Hand-over after the visit to a builder of grain conveyors

They need a three-bolt bracket flange bearing unit: a mounted bearing for a shaft end, with all its bolts to one side of the shaft. A square flange has no room on their frames. They would take 50,000 a year.

What it must fit:
- Shaft 25 mm, plain, h6 to h9. It passes through a 30 mm hole in the frame, so nothing may stand behind the mounting face.
- Frames are already drilled to our house pattern for M8 bolts: two holes 34 mm apart on a line 46 mm from the shaft's centre, and a third on the centreline 27 mm further out.
- The frame strip is 76 mm wide and ends 38 mm past the shaft. Guard panels close against these three edges, so nothing may overhang them. The panels come off for greasing.
- No more than 40 mm high from the frame, under the guard.
- Standard grease gun, DIN 71412 head.

What it must do:
- Carry 1,500 N radially from any side, with 300 N of thrust either way.
- Run at up to 500 rpm, in both directions, for 20,000 hours.
- Accept a shaft up to 1.5 degrees out of square, because the frames are welded and not machined.
- Work outdoors in grain dust and rain, from -15 to +70 °C.
- Survive operators who pump grease until it shows.
- Let a fitter replace a worn bearing on site with a part that any bearing dealer stocks, and keep the rest.
- Weigh 0.8 kg at most, as it is held overhead with one hand while it is bolted on.

Works cost should stay under 8 euros. We make mounted bearings. Lathe time is our bottleneck, and our presses have only a plain straight stroke.

The designer's answer:

**Bolts on one side**

The load acts at the shaft and the bolts sit beside it, so I start with the bolts. The centre of the three holes lies (46 + 46 + 73)/3 = 55 mm from the shaft. A pull of 1,500 N across the bracket therefore twists it with 82.5 N m. Shared over the pattern, that twist plus a third of the pull puts about 1.8 kN on each paired bolt. An M8 bolt tightened to 25 N m clamps with 25/(0.2 × 0.008) = 15.6 kN, and holds 2.3 kN by friction at 0.15. That is a margin of 1.3. Thrust and tipping take about 1 kN of clamp off the worst bolt, which leaves 1.2. But torque tightening scatters by about a quarter, and (0.75 × 15.6 − 1) × 0.15 = 1.6 kN would let it slip. The builder must be asked for class 10.9 bolts at 35 N m, which hold 2.3 kN even then. The holes are 10 mm, the coarse clearance for M8.

**A shaft that isn't square**

An ordinary ball bearing in a bored housing tolerates only a fraction of a degree, and the brief asks for 1.5. I need a joint that swivels. A double-row self-aligning bearing would do it, but it needs a second row of balls and a separate way of locking it to the shaft. A single-row bearing with a spherical outside, turning in a matching seat, does it with one row. ISO 9628 size 205 fits a 25 mm shaft and dealers stock it, which settles the spare part too. The standard gives me a 52 mm sphere, a 17 mm outer ring and a 34.1 mm inner ring, with 14.3 mm on the short side of the ball plane.

I put the ball plane 16 mm above the mounting face. The inner ring then ends 1.7 mm above the frame, and still clears it by more than 1 mm when tilted. The long end stands 35.8 mm high.

The insert has to get into its seat. A split housing needs joint screws beside the sphere: M5 clearance holes of 5.5 with 4 mm of iron each side make 52 + 2 × 13.5 = 79 mm, over the 76 mm strip. It also adds two faces to machine. I keep the housing in one piece and open the seat to the back with two slots. The insert goes in edgewise and swings through 90 degrees. The slots are 21 mm wide for a 17 mm ring, because the insert must shift 0.8 mm sideways: the long end's corner is 25.6 mm from the centre and the entry's radius is 25.25.

The slots lie on the bracket's centreline. A pull across the bracket is the harder case for the iron, so those two sides keep their full wall, 7.4 mm at the ball plane. At the slot opposite the bracket it is 6.5.

**The casting**

The housing is a 68 mm boss on a 13 mm plate, 56 wide, that tapers to a round tip. One sloping rib between the paired holes deepens the section to 27 mm at the boss. A plain slab at full depth would need no rib, but adds about 2,000 mm² × 14 mm of iron, or 0.2 kg, and takes the unit past 0.8 kg.

Bending across the bracket at the paired holes is 1,500 × 46 = 69 N m, which gives about 17 MPa in the plate with its holes taken out. Corners will see more; I estimate peaks of 60 to 70 MPa, still to be tested. Grey iron GJL-200 is good for about 200, which leaves a margin of 200/70 = 2.9. Handbooks ask at least 4 of so brittle an iron, even under a steady load, and a break would drop the turning shaft onto the edge of its 30 mm hole, to rub hot in grain dust. The housing is therefore cast in ductile iron EN-GJS-400-15, whose 400 MPa gives 5.7, though it costs more.

It is sand-cast with one core, which forms the slots, and with 2 degrees of draft on the boss and plate. Because lathe time is short, the base, seat and grease groove are turned in one chucking, which also keeps the seat true to the mounting face. The seat is 52 J7. With a ring of 52 0/-0.013, the fit runs from 0.012 tight to 0.031 loose. I accept that spread, since pairing rings and housings costs labour.

**Balls, rings and cage**

Nine balls of 7.938 mm run on a 39 mm circle. Packed side by side they span 8 × 23.5 = 188 degrees, which just goes in with the outer ring sprung. A tenth would need 211. By the standard formula the dynamic rating is 14 kN, so life is (14/1.5)³ = 813 million turns, or 27,000 hours at 500 rpm. The thrust is too small beside the radial load to change that.

Both rings are 100Cr6, turned from forgings, hardened and ground. The raceway radius is 4.1, about 0.52 of the ball. The inner ring is induction-hardened only around the raceway, so the threads at its screw end stay soft.

The cage is two pressed halves of 0.6 mm steel, riveted between the balls. Pockets and flats all form along one straight stroke.

A loose outer ring could creep round and wear the iron. A small headed pin in the ring lies in the slot under the rib, and stops it after 13 degrees one way and 25 the other. It sits 7 degrees behind the ball plane. On the plane itself its 3 mm head would run into the slot's end, which is only 0.5 mm past that plane.

**Holding a reversing shaft**

An eccentric collar is another turned ring, and it can work loose when the shaft reverses. Two cup-point set screws, 120 degrees apart, hold equally both ways. At 4.5 N m each presses with 4.5/(0.2 × 0.006) = 3.75 kN, and the opposite wall of the bore presses back as much. At a friction of 0.15 the three contacts hold 1.7 kN against 300 N of thrust. The wall is 4.25 mm, so I use M6 × 0.75: less the countersink and the screw's point, 2.9 mm of thread engages, nearly four turns.

**Dust out, surplus grease out**

A bare steel shield leaves a gap for dust, and a bare rubber lip would take the husks directly. I use both. A pressed slinger turns with the inner ring and leaves 0.45 mm to the outer ring. Behind it an NBR lip, bonded to a steel washer, rubs on a ground land. The washer's rim is flared into a groove of the outer ring. The lip leans outwards, so pressure from inside lifts it. I estimate that it opens at 0.4 bar, to be tested.

Grease enters through a nipple on the boss, runs round a 2.5 mm groove in the seat and passes a 1.2 mm hole in the ring. At 1.5 degrees the hole moves 0.7 mm and stays practically all within the groove. The nipple reaches 41 mm from the shaft's centre. Pointed straight sideways it would overhang the 38 mm edge; at 45 degrees it reaches 31.

**Bought parts and assembly**

Balls, rivets, set screws and nipple are bought. The pin is pressed into the outer ring. The inner ring is pushed off centre, the balls are fed in and spread, and the cage is riveted. After washing and greasing, the seals go in and are flared, then the slingers are pressed on and the screws started. The insert is swung into the housing with a bar, and the nipple goes in last.

**Check against the brief**

- Shaft, bolt pattern, grease gun head: met, with a 25 mm bore, holes 34 mm apart at 46 mm and one 27 mm beyond, and a DIN 71412 A nipple.
- Nothing behind the mounting face: met, with over 1 mm left at full tilt.
- Strip edges: met, 34 mm from the centre on all three sides.
- Height: met, 36.2 mm with the insert tilted.
- Load: the bearing meets it by calculation; the bolts do so only at 35 N m, not yet agreed; the casting's corners are to be tested.
- Life and speed: 27,000 hours against 20,000 by the basic sum; dirt in the grease and the swivel torque must still be reckoned in.
- Both directions: met, as the set screws grip with 1.7 kN × 12.5 mm = 21 N m either way, far above the bearing's drag.
- 1.5 degrees: the passages allow it; the swivel torque is to be tested.
- Dust, rain and over-greasing: to be tested. NBR and lithium grease suit the temperatures.
- Replacement: met for size, since the seat suits ISO 9628 size 205. The unit comes off the frame and the insert swings out. Whether every dealer's insert has its grease hole at the groove, and a stop pin that fits the slot, is to be tested.
- Mass: met, about 0.64 kg.
- Cost: not costed; the 8 euros must be checked at 50,000 a year before release. One chucking and unpaired seats serve it; the dearer iron works against it.

Weak spots still open: the insert's static rating is 7.85 kN, but that is no load for this housing. Across the rib its corners would then see up to 70 × 7.85/1.5 = 366 MPa, past the ductile iron's yield point of 250 and near its strength of 400. In grey iron the corners along the rib would be near their strength too, and across the rib I expect that iron to break at little more than 4 kN. The data sheet must give 1,500 N as the unit's load, not the insert's rating. At the tight end of the seat's tolerance, swivelling may take up to 18 N m: the 14 of a grey iron housing and about a quarter more, because ductile iron is stiffer. Part of that can stay on the balls; if the life sum then fails, the seat must open to H7. Nothing stops the insert from tilting further than the grease passage allows, so the fitting instructions must have the shaft checked to 1.5 degrees.

design.py (build123d, millimetres) builds the pieces and their assembly, and ends with product, the parts list, where each made piece names the folder of its shop programs. Its other words: bodies: what moves as one, the first standing still; joins: how the copies of a body hold; joints: a tree, each at 0 in the pose drawn; holds_by: the pair that keeps a setting, or hand, or load; stops: copies that meet at the end of a range; couples: gears, screws, belts and cables; order: each copy with the way it comes from, and how far; show: about six seconds of the product at work; stands: false if it is held, hung or bolted down; mounted: what a wall, door or bench holds; set: formed after fitting; comes_out: pulls right out; part_of: the larger machine; carries: the load of its use; yearly: how many are made in a year; spec: the ratings, loads, sizes and flows of such a product; turn: leaves its place by turning; aside: pushed off its place meanwhile; fills: oil, gas, sand, potting or vacuum in a vessel, not drawn.

FILE: design.py
"""Three-bolt bracket flange bearing unit for a 25 mm shaft."""
from math import cos, hypot, radians, sin, tan

from build123d import *


# Rings and balls; z is counted from the plane of the balls
BORE, BORE_CHAMFER = 25, 1  # ISO 9628 size 205, for a shaft of 25 h6 to h9
SPHERE_D, OUTER_W = 52, 17  # ISO 9628 size 205
INNER_W, SHORT_END = 34.1, 14.3
LONG_END = INNER_W - SHORT_END
END_D, END_CHAMFER = 33.5, 0.5
LAND_D, LAND_Z, RAMP_ANGLE = 34, 8.3, 30  # the raised seal land: its ramps spread the lips and stop the slingers
RAMP_Z = LAND_Z + (LAND_D - END_D) / 2 / tan(radians(RAMP_ANGLE))
INNER_OUTLINE = [(END_D / 2, -SHORT_END), (END_D / 2, -RAMP_Z), (LAND_D / 2, -LAND_Z),
                 (LAND_D / 2, LAND_Z), (END_D / 2, RAMP_Z), (END_D / 2, LONG_END)]
BALLS, BALL_D, PITCH_D = 9, 7.938, 39  # 5/16 inch balls
RACE_R, RADIAL_PLAY, SHOULDER_D = 4.1, 0.02, 44  # the play is set by the choice of ball gauge
RACE_SHIFT = RACE_R - BALL_D / 2 - RADIAL_PLAY / 4
INNER_RACE_AT, OUTER_RACE_AT = PITCH_D / 2 + RACE_SHIFT, PITCH_D / 2 - RACE_SHIFT
MOUTH_D, MOUTH_CHAMFER = 46.5, 0.15
SEAL_Z, SEAL_W, SEAL_GROOVE_D = 5.4, 0.9, 47.5
LEDGE = (SEAL_GROOVE_D - MOUTH_D) / 2  # the groove's outer flank slopes 45 degrees
GREASE_Z, GREASE_HOLE_D = 4.2, 1.2

# Stop pin: its knurled shank is pressed into the outer ring, and its head lies in a loading slot, so that the ring can't creep round
PIN_D, PIN_L, PIN_HEAD_D, PIN_HEAD_H, PIN_EDGE = 2.02, 1.5, 3, 0.8, 0.2  # the knurl raises the shank to 2.1
PIN_HOLE, PIN_HOLE_DEPTH, PIN_ANGLE, PIN_DIP = 2, 1.7, -84, 7

# Set screws: ISO 4029 sizes, ISO 261 fine thread; the cup is knurled against shaking loose and drawn plain
SCREW_D, SCREW_PITCH, SCREW_L, SCREW_KEY, SOCKET_DEPTH, CUP_D = 6, 0.75, 5, 3, 2, 3
SCREW_Z, SCREW_BACK, SCREW_SINK = LONG_END - 5, 0.25, 6.7
SCREW_TOP = BORE / 2 + SCREW_BACK + SCREW_L
SCREW_ANGLES, INNER_POSE = (0, 120), 21

# Cage
CAGE_T, CAGE_W, CAGE_BEND, POCKET_PLAY = 0.6, 4.2, 1, 0.15
RIVET_D, RIVET_HOLE, RIVET_HEAD_D, RIVET_HEAD_H = 1.2, 1.3, 2.1, 0.72

# Seals and slingers
WASHER_OD, WASHER_ID, WASHER_T, WASHER_BEND = MOUTH_D - 0.1, 38, 0.4, 0.4  # a shallow cup that slips into the mouth
RIM_L, RIM_FLARE = 1.5, 45  # its rim, unrolled; once in place it is flared tight under the groove's flank
RUBBER_D, RUBBER_T, RUBBER_EDGE = 43, 1.2, 0.4
WEB_T, HEEL_D, LIP_H, LIP_FLAT = 0.8, 35.5, 1.7, 0.3  # the lip stands on a web that flexes
LIP_SQUEEZE = 0.25  # the lip presses with 5 N, and lifts at 0.4 bar to let surplus grease out
LIP_R = LAND_D / 2 - LIP_SQUEEZE
SEAL_SECTION = [(LIP_R, LIP_H), (LIP_R, LIP_H - LIP_FLAT), (HEEL_D / 2, 0), (RUBBER_D / 2, 0), (RUBBER_D / 2, RUBBER_T),
                (WASHER_ID / 2, RUBBER_T), (WASHER_ID / 2 - WASHER_T, WEB_T), ((HEEL_D + WEB_T) / 2, WEB_T), (LIP_R + WEB_T, LIP_H)]
SLINGER_D, SLINGER_T, SLINGER_BEND = 45.6, 0.5, 0.5
SLINGER_BORE = END_D - 0.1  # pressed on up to the ramp; the soft collar stretches to size
COLLAR_H, SKIRT_H = 1.4, 1.1
DARTS, DART_W, DART_H, DART_L, SLINGER_POSE = 4, 2, 1.3, 5.4, -4
FORM_DEPTH = 3  # how far the press form reaches under the face

# Housing, ductile iron EN-GJS-400-15; the bracket points to -y
BOSS_D, BOSS_H, BALL_PLANE, DRAFT = 68, 27, 16, 2
PLATE_W, PLATE_T, PLATE_KNEE, PLATE_POINT, KNEE_R, TIP_R = 56, 13, 52.5, 87.5, 4, 8.5
BOLT_HOLE, PAIR_SPAN, PAIR_Y, TIP_STEP = 10, 34, 46, 27  # ISO 273 coarse clearance for M8 bolts; the pattern is the maker's own
BOLTS = [(-PAIR_SPAN / 2, -PAIR_Y), (PAIR_SPAN / 2, -PAIR_Y), (0, -PAIR_Y - TIP_STEP)]
RIB_W, RIB_TOP, RIB_FOOT, RIB_DRAFT = 7, 33.5, 60, 4
EDGE_R, PLATE_EDGE_R, RIB_FILLET, BOSS_FILLET = 0.8, 1.2, 6, 3
PANEL_ARC, PANEL_DEPTH, PANEL_SLOPE, PANEL_R = 66, 1.5, 30, 1
RECESS_ARC, RECESS_D, RECESS_DEPTH, RECESS_SLOPE, RECESS_CORNER, RECESS_R = 100, 55.5, 2.5, 10, 2, 1.5
BACK_D, BACK_DEPTH = 53, 8.5
SLOT_W, SLOT_D, SLOT_DEPTH = 21, 56, 16.5  # the loading slots lie on the rib's line, clear of the boss's two loaded sides
SLOT_SHIFT = 0.5  # the slot under the rib is deeper, for the stop pin
SEAT_D = SPHERE_D  # J7 (+0.018/-0.012), which takes any size 205 insert
THROAT_D, FLARE_D, FLARE_ANGLE = 49.6, 52, 30
ENTRY_D, CORED_D = 50.5, 46
GROOVE_W, GROOVE_D = 2.5, 54  # grease groove

# Grease nipple: DIN 71412 A, M6 x 1; its sealing taper thread is drawn parallel and its ball check left out
PORT_D, PORT_PITCH, PORT_ANGLE, PORT_Z = 6, 1, 135, 18
NIPPLE_THREAD, NIPPLE_HEX, NIPPLE_HEX_H, NIPPLE_H = 5.5, 7, 3, 8.5
NIPPLE_NECK, NIPPLE_HEAD, NIPPLE_HEAD_H, NIPPLE_BORE = 4.5, 6.5, 4, 2
PORT_MOUTH, SPOT_D = 32.5, 10


def radial(angle, r, z):
    """A plane that looks outward from the shaft's axis."""
    way = Vector(cos(radians(angle)), sin(radians(angle)))
    return Plane(way * r + Vector(0, 0, z), x_dir=(-way.Y, way.X), z_dir=way)


def level(part, z):
    """The edges that lie wholly at one height."""
    return part.edges().filter_by(lambda e: all(abs((e @ t).Z - z) < 1e-3 for t in (0, 0.5, 1)))


PORT = radial(PORT_ANGLE, PORT_MOUTH, PORT_Z)
GREASE_HOLE = radial(PORT_ANGLE, SPHERE_D / 2, GREASE_Z)
PIN = Rot(0, 0, PIN_ANGLE) * Rot(0, 90 + PIN_DIP, 0) * Pos(0, 0, SPHERE_D / 2)
SCREWS = [radial(INNER_POSE + a, SCREW_TOP, BALL_PLANE + SCREW_Z) for a in SCREW_ANGLES]
POCKETS = PolarLocations(PITCH_D / 2, BALLS).locations
RIVETS = PolarLocations(PITCH_D / 2, BALLS, 180 / BALLS).locations
STANDING = (Align.CENTER, Align.CENTER, Align.MIN)


def sector(arc, r):
    """A fan about +x that reaches past r."""
    return Polygon((0, 0), (r, -r * tan(radians(arc / 2))), (r, r * tan(radians(arc / 2))), align=None, mode=Mode.PRIVATE)


def face_hollows():
    """One sunk panel and one curved recess of the boss face."""
    with BuildPart() as panel:
        with BuildSketch(Plane.XY.offset(BOSS_H - PANEL_DEPTH)):
            add(sector(PANEL_ARC, BOSS_D))
        extrude(amount=2 * PANEL_DEPTH)
        draft(panel.faces().filter_by(Plane.XY, reverse=True), Plane.XY.offset(BOSS_H), -PANEL_SLOPE)
        split(bisect_by=Plane.YZ.offset(BORE / 4))
        fillet(level(panel, BOSS_H - PANEL_DEPTH).filter_by(Axis.Y, reverse=True), PANEL_R)
    with BuildPart() as recess:
        with BuildSketch(Plane.XY.offset(BOSS_H - RECESS_DEPTH)) as floor:
            add(sector(RECESS_ARC, BOSS_D), rotation=90)
            Circle(RECESS_D / 2, mode=Mode.INTERSECT)
            fillet(floor.vertices(), RECESS_CORNER)
        extrude(amount=2 * RECESS_DEPTH)
        draft(recess.faces().filter_by(Plane.XY, reverse=True), Plane.XY.offset(BOSS_H - RECESS_DEPTH), -RECESS_SLOPE)
        fillet(level(recess, BOSS_H - RECESS_DEPTH), RECESS_R)
    return [panel.part, recess.part]


def housing_outside():
    """Plate, rib and boss as the sand forms them."""
    with BuildPart() as body:
        with BuildSketch() as plate:
            w = PLATE_W / 2
            Polygon((w, 0), (-w, 0), (-w, -PLATE_KNEE), (0, -PLATE_POINT), (w, -PLATE_KNEE), align=None)
            fillet(plate.vertices().group_by(Axis.Y)[1], KNEE_R)
            fillet(plate.vertices().group_by(Axis.Y)[0], TIP_R)
        extrude(amount=PLATE_T)
        draft(body.faces().filter_by(Plane.XY, reverse=True), Plane.XY, DRAFT)
        fillet(level(body, PLATE_T), PLATE_EDGE_R)
        for share in (0.005, 1.2):  # the rib and its blends grow from its foot to inside the boss
            with BuildSketch(Plane.XZ.offset(RIB_FOOT - share * (RIB_FOOT - RIB_TOP))) as rib:
                h = share * (BOSS_H - PLATE_T)
                with Locations((0, PLATE_T)):
                    Polygon((0, h), (0, -1), (2 * RIB_W, -1), (2 * RIB_W, 0),
                            (RIB_W / 2 + h * tan(radians(RIB_DRAFT)), 0), (RIB_W / 2, h), align=None)
                fillet(rib.vertices().group_by(Axis.Y)[1].sort_by(Axis.X)[0], share * RIB_FILLET)
                fillet(rib.vertices().group_by(Axis.Y)[-1].sort_by(Axis.X)[-1], share * EDGE_R)
                mirror(about=Plane.YZ)
        loft(ruled=True)
        Cone(BOSS_D / 2, BOSS_D / 2 - 2 * BOSS_H * tan(radians(DRAFT)), 2 * BOSS_H, rotation=(0, 0, 90), align=STANDING)
        fillet(body.edges(Select.NEW).filter_by(lambda e: e.center().Z > 1 and e.center().Y < 0), BOSS_FILLET)
        split(bisect_by=Plane.XY.offset(BOSS_H), keep=Keep.BOTTOM)
        with BuildSketch():
            Circle(CORED_D / 2)
        extrude(amount=2 * BOSS_H, taper=DRAFT, mode=Mode.SUBTRACT)
        with PolarLocations(0, 2):
            add(face_hollows(), mode=Mode.SUBTRACT)
        inside = level(body, BOSS_H).filter_by(lambda e: CORED_D / 2 + 0.1 < (e @ 0.5 - (0, 0, BOSS_H)).length < RECESS_D / 2 + 2)
        fillet(inside, EDGE_R)
        fillet(level(body, BOSS_H).sort_by(Axis.Y)[-1], EDGE_R)
    return body.part


def housing_back():
    """The cast room behind the seat: rear recess and both loading slots."""
    with BuildPart() as room:
        with BuildSketch():
            Circle(BACK_D / 2)
        extrude(amount=BACK_DEPTH, taper=DRAFT)
        fillet(level(room, BACK_DEPTH), EDGE_R)
        with BuildSketch() as slots:
            with Locations((0, -SLOT_SHIFT)):
                Circle(SLOT_D / 2)
            Rectangle(SLOT_W, BOSS_D, mode=Mode.INTERSECT)
            fillet(slots.vertices(), RECESS_CORNER)
        extrude(amount=SLOT_DEPTH, taper=DRAFT)
        fillet(level(room, SLOT_DEPTH), EDGE_R)
    return room.part


def make_housing():
    with BuildPart() as housing:
        add(housing_outside())
        add(housing_back(), mode=Mode.SUBTRACT)
        with BuildSketch(Plane.XZ):
            flare = (FLARE_D - THROAT_D) / 2 / tan(radians(FLARE_ANGLE))
            Polygon((0, 0), (ENTRY_D / 2, 0), (ENTRY_D / 2, BALL_PLANE), (THROAT_D / 2, BALL_PLANE),
                    (THROAT_D / 2, BOSS_H - flare), (FLARE_D / 2, BOSS_H), (0, BOSS_H), align=None)
            with Locations((0, BALL_PLANE)):
                Circle(SEAT_D / 2)
            with Locations((0, BALL_PLANE + GREASE_Z)):
                Rectangle(GROOVE_D, GROOVE_W)
            split(bisect_by=Plane.YZ)
        revolve(mode=Mode.SUBTRACT)
        with Locations(*BOLTS):
            Hole(BOLT_HOLE / 2, BOSS_H)
        with Locations(PORT):
            Hole(PORT_D / 2, PORT_MOUTH - CORED_D / 2)
            Cylinder(SPOT_D / 2, NIPPLE_H, align=STANDING, mode=Mode.SUBTRACT)
    return housing.part


def make_outer_ring():
    with BuildPart() as ring:
        with BuildSketch(Plane.XZ) as section:
            lip, face = SEAL_Z + SEAL_W, OUTER_W / 2
            Polygon((SHOULDER_D / 2, 0), (SPHERE_D, 0), (SPHERE_D, face), (MOUTH_D / 2, face), (MOUTH_D / 2, lip + LEDGE),
                    (SEAL_GROOVE_D / 2, lip), (SEAL_GROOVE_D / 2, SEAL_Z), (SHOULDER_D / 2, SEAL_Z), align=None)
            chamfer(section.vertices().group_by(Axis.Y)[-1].sort_by(Axis.X)[0], MOUTH_CHAMFER)
            mirror(about=Plane.XZ)
            Circle(SPHERE_D / 2, mode=Mode.INTERSECT)
            with Locations((OUTER_RACE_AT, 0)):
                Circle(RACE_R, mode=Mode.SUBTRACT)
        revolve()
        with Locations(GREASE_HOLE):
            Hole(GREASE_HOLE_D / 2, BALL_D)
        with Locations(PIN):
            Hole(PIN_HOLE / 2, PIN_HOLE_DEPTH)
    return ring.part


def make_inner_ring():
    with BuildPart() as ring:
        with BuildSketch(Plane.XZ) as section:
            Polygon(*INNER_OUTLINE, (BORE / 2, LONG_END), (BORE / 2, -SHORT_END), align=None)
            ends = section.vertices().group_by(Axis.X)[1].sort_by(Axis.Y)
            chamfer([ends[0], ends[-1]], END_CHAMFER)
            chamfer(section.vertices().group_by(Axis.X)[0], BORE_CHAMFER)
            with Locations((INNER_RACE_AT, 0)):
                Circle(RACE_R, mode=Mode.SUBTRACT)
        revolve()
        with Locations(*[radial(a, END_D / 2, SCREW_Z) for a in SCREW_ANGLES]):
            CounterSinkHole(SCREW_D / 2, SCREW_SINK / 2, END_D - BORE, 90)
    return ring.part


def cage_sheet():
    """The cage's surface: a disc with a pressed pocket over each ball."""
    inside = BALL_D / 2 + POCKET_PLAY
    reach = inside + 2 * CAGE_T + CAGE_BEND
    with BuildPart() as pocket:
        with BuildSketch(Plane.XZ):
            for lift, mode in ((CAGE_T, Mode.ADD), (0, Mode.SUBTRACT)):
                with BuildSketch(mode=mode) as side:
                    Circle(inside + lift)
                    with Locations((0, lift)):
                        Rectangle(reach, reach, align=(Align.MIN, Align.MAX))
                    split(bisect_by=Plane.YZ)
                    fillet(side.vertices().sort_by_distance((inside + lift, lift))[0], CAGE_BEND + CAGE_T - lift)
        revolve()
    with BuildPart() as sheet:
        Cylinder(PITCH_D, CAGE_T, align=STANDING)
        with Locations(*POCKETS):
            Hole(reach)
            add(pocket)
    return sheet.part


def make_cage_half():
    with BuildPart() as cage:
        add(cage_sheet())
        Cylinder((PITCH_D + CAGE_W) / 2, 2 * BALL_D, mode=Mode.INTERSECT)
        Hole((PITCH_D - CAGE_W) / 2)
        with Locations(*RIVETS):
            Hole(RIVET_HOLE / 2)
    return cage.part


def make_seal_washer(flare=RIM_FLARE):
    with BuildPart() as washer:
        with BuildSketch(Plane.XZ):
            with BuildLine():
                out = WASHER_BEND + WASHER_T
                flat = Line((WASHER_ID / 2, 0), (WASHER_OD / 2 - out, 0))
                bend = JernArc(flat @ 1, flat % 1, out, 90 - flare)
                PolarLine(bend @ 1, RIM_L - radians(90 - flare) * (out - WASHER_T / 2), 90 - flare)
                offset(amount=WASHER_T, side=Side.LEFT)
            make_face()
        revolve()
    return washer.part


def make_seal():
    with BuildPart() as seal:
        with BuildSketch(Plane.XZ) as section:
            Polygon(*SEAL_SECTION, align=None)
            fillet(section.vertices().filter_by_position(Axis.Y, WEB_T, RUBBER_T), RUBBER_EDGE)
        revolve()
        add(make_seal_washer(), mode=Mode.SUBTRACT)
    return seal.part


def slinger_form(under):
    """All that lies below the slinger's face (under = 0) or its back (under = its thickness)."""
    collar, rim = SLINGER_BORE / 2 + SLINGER_T - under, SLINGER_D / 2 - under
    with BuildPart() as form:
        with BuildSketch(Plane.XZ) as section:
            Polygon((0, -FORM_DEPTH), (rim, -FORM_DEPTH), (rim, -under), (collar, -under), (collar, COLLAR_H), (0, COLLAR_H), align=None)
            fillet(section.vertices().sort_by_distance((rim, -under))[0], SLINGER_BEND + SLINGER_T - under)
            fillet(section.vertices().sort_by_distance((collar, -under))[0], SLINGER_BEND + under)
        revolve()
        for k in range(DARTS):
            at = radial(k * 360 / DARTS, SLINGER_BORE / 2 - SLINGER_T, DART_H - 1.4 * under)
            with BuildSketch(at):
                Polygon((0, 0), (-DART_W / 2, -DART_H), (DART_W / 2, -DART_H), align=None)
            ridge = at.z_dir * DART_L - Vector(0, 0, DART_H + 0.05)
            extrude(amount=ridge.length, dir=ridge.normalized())
    return form.part


def make_slinger():
    with BuildPart() as slinger:
        add(slinger_form(0))
        add(slinger_form(SLINGER_T), mode=Mode.SUBTRACT)
        split(bisect_by=Plane.XY.offset(-SKIRT_H))
    return slinger.part


def make_stop_pin():
    with BuildPart() as pin:
        Cylinder(PIN_HEAD_D / 2, PIN_HEAD_H, align=STANDING)
        with BuildSketch():
            Circle(PIN_D / 2)
        extrude(amount=-PIN_L)
        fillet(level(pin, PIN_HEAD_H), PIN_EDGE)
        chamfer(level(pin, -PIN_L), PIN_EDGE)
    return pin.part


def make_ball():
    with BuildPart() as ball:
        Sphere(BALL_D / 2)
    return ball.part


def make_rivet():
    with BuildPart() as rivet:
        with BuildSketch(Plane.XZ):
            with BuildLine():
                TangentArc((0, RIVET_HEAD_H), (RIVET_HEAD_D / 2, 0), tangent=(1, 0))
                Polyline((RIVET_HEAD_D / 2, 0), (RIVET_D / 2, 0), (RIVET_D / 2, -CAGE_T), (0, -CAGE_T), (0, RIVET_HEAD_H))
            make_face()
        revolve()
        mirror(about=Plane.XY.offset(-CAGE_T))
    return rivet.part


def make_set_screw():
    with BuildPart() as screw:
        with BuildSketch(Plane.XZ) as section:
            Polygon((0, 0), (0, CUP_D / 4 - SCREW_L), (CUP_D / 2, -SCREW_L),
                    (SCREW_D / 2, (SCREW_D - CUP_D) / 3 - SCREW_L), (SCREW_D / 2, 0), align=None)
            chamfer(section.vertices().sort_by_distance((SCREW_D / 2, 0))[0], 0.6 * SCREW_PITCH)
        revolve()
        with BuildSketch():
            RegularPolygon(SCREW_KEY / 2, 6, major_radius=False)
        extrude(amount=-SOCKET_DEPTH, mode=Mode.SUBTRACT)
    return screw.part


def make_nipple():
    with BuildPart() as nipple:
        with BuildSketch(Plane.XZ):
            neck = NIPPLE_H - NIPPLE_HEAD_H
            with BuildLine():
                Polyline((NIPPLE_NECK / 2, NIPPLE_H), (NIPPLE_BORE / 2, NIPPLE_H), (NIPPLE_BORE / 2, -NIPPLE_THREAD),
                         (PORT_D / 2, -NIPPLE_THREAD), (PORT_D / 2, 0), (NIPPLE_NECK / 2, 0), (NIPPLE_NECK / 2, neck))
                ThreePointArc((NIPPLE_NECK / 2, neck), (NIPPLE_HEAD / 2, neck + NIPPLE_HEAD_H / 2), (NIPPLE_NECK / 2, NIPPLE_H))
            make_face()
        revolve()
        with BuildSketch():
            RegularPolygon(NIPPLE_HEX / 2, 6, major_radius=False)
            Circle(NIPPLE_BORE / 2, mode=Mode.SUBTRACT)
        extrude(amount=NIPPLE_HEX_H)
    return nipple.part


if __name__ == "__main__":
    ball, cage_half, rivet, screw = make_ball(), make_cage_half(), make_rivet(), make_set_screw()
    seal, washer, slinger = make_seal(), make_seal_washer(), make_slinger()
    centre = Pos(0, 0, BALL_PLANE)
    sides = [centre, centre * Rot(180, 0, 0)]
    assembly = Compound(children=[
        Location() * make_housing(),  # Housing-1
        centre * make_outer_ring(),  # Outer ring-1
        centre * PIN * make_stop_pin(),  # Stop pin-1
        centre * Rot(0, 0, INNER_POSE) * make_inner_ring(),  # Inner ring-1
        *[centre * place * ball for place in POCKETS],  # Ball
        *[side * cage_half for side in sides],  # Cage half
        *[centre * place * Pos(0, 0, CAGE_T) * rivet for place in RIVETS],  # Rivet
        *[side * Pos(0, 0, SEAL_Z) * washer for side in sides],  # Seal washer
        *[side * Pos(0, 0, SEAL_Z) * seal for side in sides],  # Seal
        *[side * Pos(0, 0, OUTER_W / 2) * Rot(0, 0, SLINGER_POSE) * slinger for side in sides],  # Slinger
        *[place.location * screw for place in SCREWS],  # Set screw
        PORT.location * make_nipple(),  # Grease nipple-1
    ])


def copies(name, count):
    return [f"{name}-{k + 1}" for k in range(count)]


CENTRE, UP, DOWN = (0, 0, BALL_PLANE), (0, 0, 1), (0, 0, -1)
CAGE_RATIO = (1 - BALL_D / PITCH_D) / 2
BALL_RATIO = -CAGE_RATIO * (PITCH_D + BALL_D) / BALL_D
PIN_SWING = [-25, 13]  # from one wall of its slot to the other
ROLLING = {"drive": "shaft", "friction": True, "planet": True}
product = {
    "name": "Three-bolt bracket flange bearing unit, 25 mm bore",
    "yearly": 50000,
    "pieces": {
        "Housing": {"folder": "housing", "material": "ductile cast iron EN-GJS-400-15", "finish": "#4d7478 paint"},
        "Outer ring": {"folder": "outer_ring", "material": "bearing steel 100Cr6", "finish": "steel"},
        "Inner ring": {"folder": "inner_ring", "material": "bearing steel 100Cr6", "finish": "steel"},
        "Cage half": {"folder": "cage_half", "material": "steel DC01", "finish": "steel"},
        "Seal washer": {"folder": "seal_washer", "material": "steel DC01", "finish": "blackened steel", "set": True},
        "Seal": {"folder": "seal", "material": "rubber NBR", "finish": "black rubber"},
        "Slinger": {"folder": "slinger", "material": "steel DC01", "finish": "blackened steel"},
        "Stop pin": {"folder": "stop_pin", "material": "cold-heading steel C10C", "finish": "zinc steel"},
        "Ball": {"bought": f"BALL {BALL_D}"},
        "Rivet": {"bought": f"RIVET {RIVET_D}x{2 * CAGE_T}"},  # named by its grip, and drawn as set
        "Set screw": {"bought": "ISO4029 knurled cup point set screw M6x0.75x5, 45H", "finish": "blackened steel", "material": "steel",
                      "threads": [{"male": True, "d": SCREW_D, "pitch": SCREW_PITCH, "from": [0, 0, 0], "to": [0, 0, -SCREW_L]}]},
        "Grease nipple": {"bought": "DIN71412 A M6x1 grease nipple with ball check", "finish": "zinc steel", "material": "steel",
                          "threads": [{"male": True, "d": PORT_D, "pitch": PORT_PITCH, "from": [0, 0, 0], "to": [0, 0, -NIPPLE_THREAD]}]},
    },
    "bodies": {
        "housing": ["Housing-1", "Grease nipple-1"],
        "outer": ["Outer ring-1", "Stop pin-1", *copies("Seal", 2), *copies("Seal washer", 2)],
        "inner": ["Inner ring-1", *copies("Slinger", 2)],
        "cage": [*copies("Cage half", 2), *copies("Rivet", BALLS)],
        **{f"ball {k}": [name] for k, name in enumerate(copies("Ball", BALLS), 1)},
        "screw 1": ["Set screw-1"],
        "screw 2": ["Set screw-2"],
    },
    "joins": [["Stop pin-1", "Outer ring-1", "press"]] + [join for k in (1, 2) for join in (
        [f"Seal-{k}", f"Seal washer-{k}", "overmould"], [f"Seal washer-{k}", "Outer ring-1", "crimp"], [f"Slinger-{k}", "Inner ring-1", "press"])],
    "joints": [
        # 2 degrees is the allowance within which grease still passes; nothing stops the insert there
        {"name": "align", "type": "ball", "on": "housing", "moves": "outer", "at": CENTRE, "axis": UP,
         "range": {"tilt": [-2, 2], "lean": [-2, 2], "turn": PIN_SWING}, "holds_by": ["Outer ring-1", "Housing-1"]},
        {"name": "shaft", "type": "hinge", "on": "outer", "moves": "inner", "at": CENTRE, "axis": UP},
        {"name": "orbit", "type": "hinge", "on": "outer", "moves": "cage", "at": CENTRE, "axis": UP},
        *[{"name": f"roll {k}", "type": "hinge", "on": "cage", "moves": f"ball {k}", "at": p.position + CENTRE, "axis": UP}
          for k, p in enumerate(POCKETS, 1)],
        # the user's shaft stops each screw after a third of a turn; it is left out
        *[{"name": f"lock {k}", "type": "screw", "on": "inner", "moves": f"screw {k}", "at": p.origin, "axis": -p.z_dir,
           "pitch": SCREW_PITCH, "range": [-6 * 360, 360], "comes_out": True} for k, p in enumerate(SCREWS, 1)],
    ],
    "stops": [{"joint": "align.turn", "at": end, "between": ["Stop pin-1", "Housing-1"]} for end in PIN_SWING],
    "couples": [
        {"follows": "orbit", "ratio": CAGE_RATIO, "between": ["Ball-1", "Outer ring-1"], **ROLLING},
        *[{"follows": f"roll {k}", "ratio": BALL_RATIO, "between": [name, "Inner ring-1"], **ROLLING}
          for k, name in enumerate(copies("Ball", BALLS), 1)],
    ],
    "order": [
        {"put": ["Housing-1"]},
        # the rubber is moulded onto its washer, not put on
        *[{"group": f"seal {k}", "steps": [{"put": [f"Seal washer-{k}"]}, {"put": [f"Seal-{k}"], "from": way, "travel": 5}]}
          for k, way in ((1, UP), (2, DOWN))],
        {"group": "insert", "steps": [
            {"put": ["Outer ring-1"]},
            {"put": ["Stop pin-1"], "from": Plane(PIN).z_dir, "travel": 5},
            {"put": ["Inner ring-1"], "from": UP, "travel": 30},
            # all balls are packed into the crescent, the last with the outer ring sprung, and only then spread
            *[{"put": [f"Ball-{k % BALLS + 1}"], "turn": {"at": CENTRE, "axis": UP, "angle": -k * 360 / BALLS},
               "aside": {"Inner ring-1": [-4.9, 0, 0]}, "path": [[-1.6, 0, 0], [0, 0, 30]]} for k in (4, -4, 3, -3, 2, -2, 1, -1, 0)],
            {"put": ["Cage half-2"], "from": DOWN, "travel": 30},
            {"put": ["Cage half-1"], "from": UP, "travel": 30},
            {"put": copies("Rivet", BALLS), "from": UP, "travel": 30},  # their second heads are closed in place
            {"put": ["@seal 1"], "from": UP, "travel": 30},  # the bearing is washed and gets its grease before the seals go in
            {"put": ["@seal 2"], "from": DOWN, "travel": 30},
            {"put": ["Slinger-1"], "from": UP, "travel": 30},
            {"put": ["Slinger-2"], "from": DOWN, "travel": 30},
            *[{"put": [f"Set screw-{k}"], "from": p.z_dir, "travel": 20} for k, p in enumerate(SCREWS, 1)]]},
        {"put": ["@insert"], "turn": {"at": CENTRE, "axis": [0, 1, 0], "angle": 90}, "path": [[-0.8, 0, -5], [0, 0, -45]]},
        {"put": ["Grease nipple-1"], "from": PORT.z_dir, "travel": 15},
    ],
    "show": [
        {"move": {"lock 1": 120, "lock 2": 120}, "seconds": 1},
        {"move": {"align.tilt": 2}, "seconds": 0.5},
        {"move": {"align.tilt": -2}, "seconds": 0.5},
        {"move": {"align.tilt": 0}, "seconds": 0.5},
        {"move": {"shaft": 720}, "seconds": 4, "steady": True},
    ],
    "stands": False, "mounted": ["Housing-1"], "part_of": "conveyor",
    "carries": [{"on": ["Inner ring-1"], "newtons": 2000, "way": [0, 1, 0]}],
    "fills": [{"in": "Outer ring-1", "of": "lithium grease", "litres": 0.0018}],  # NLGI 2, a third of the free room
    "spec": {
        "size": [116, BOSS_D, BALL_PLANE + LONG_END], "grams": 640,
        "mates": [["Inner ring-1", "UC 205 insert bore 25"], ["Grease nipple-1", "DIN 71412 grease gun head"],
                  ["Housing-1", f"holes {PAIR_SPAN}"], ["Housing-1", f"holes {hypot(PAIR_SPAN / 2, TIP_STEP):.1f}"]],
        "loads": [{"on": "Inner ring-1", "newtons": 7850, "way": [0, 1, 0], "at": CENTRE},  # the static rating
                  {"on": "Inner ring-1", "newtons": 2000, "way": [1, 0, 0], "at": CENTRE},
                  {"on": "Inner ring-1", "newtons": 500, "way": UP, "at": CENTRE}],
        # the pressure is that behind the nipple's ball; surplus grease leaves under the lips
        "flows": [{"of": "grease", "bar": 1, "in": PORT.origin + PORT.z_dir * (NIPPLE_H - 1),
                   "out": radial(PORT_ANGLE, SHOULDER_D / 2 - 1, BALL_PLANE + GREASE_Z).origin, "bore": 1}],
    },
}
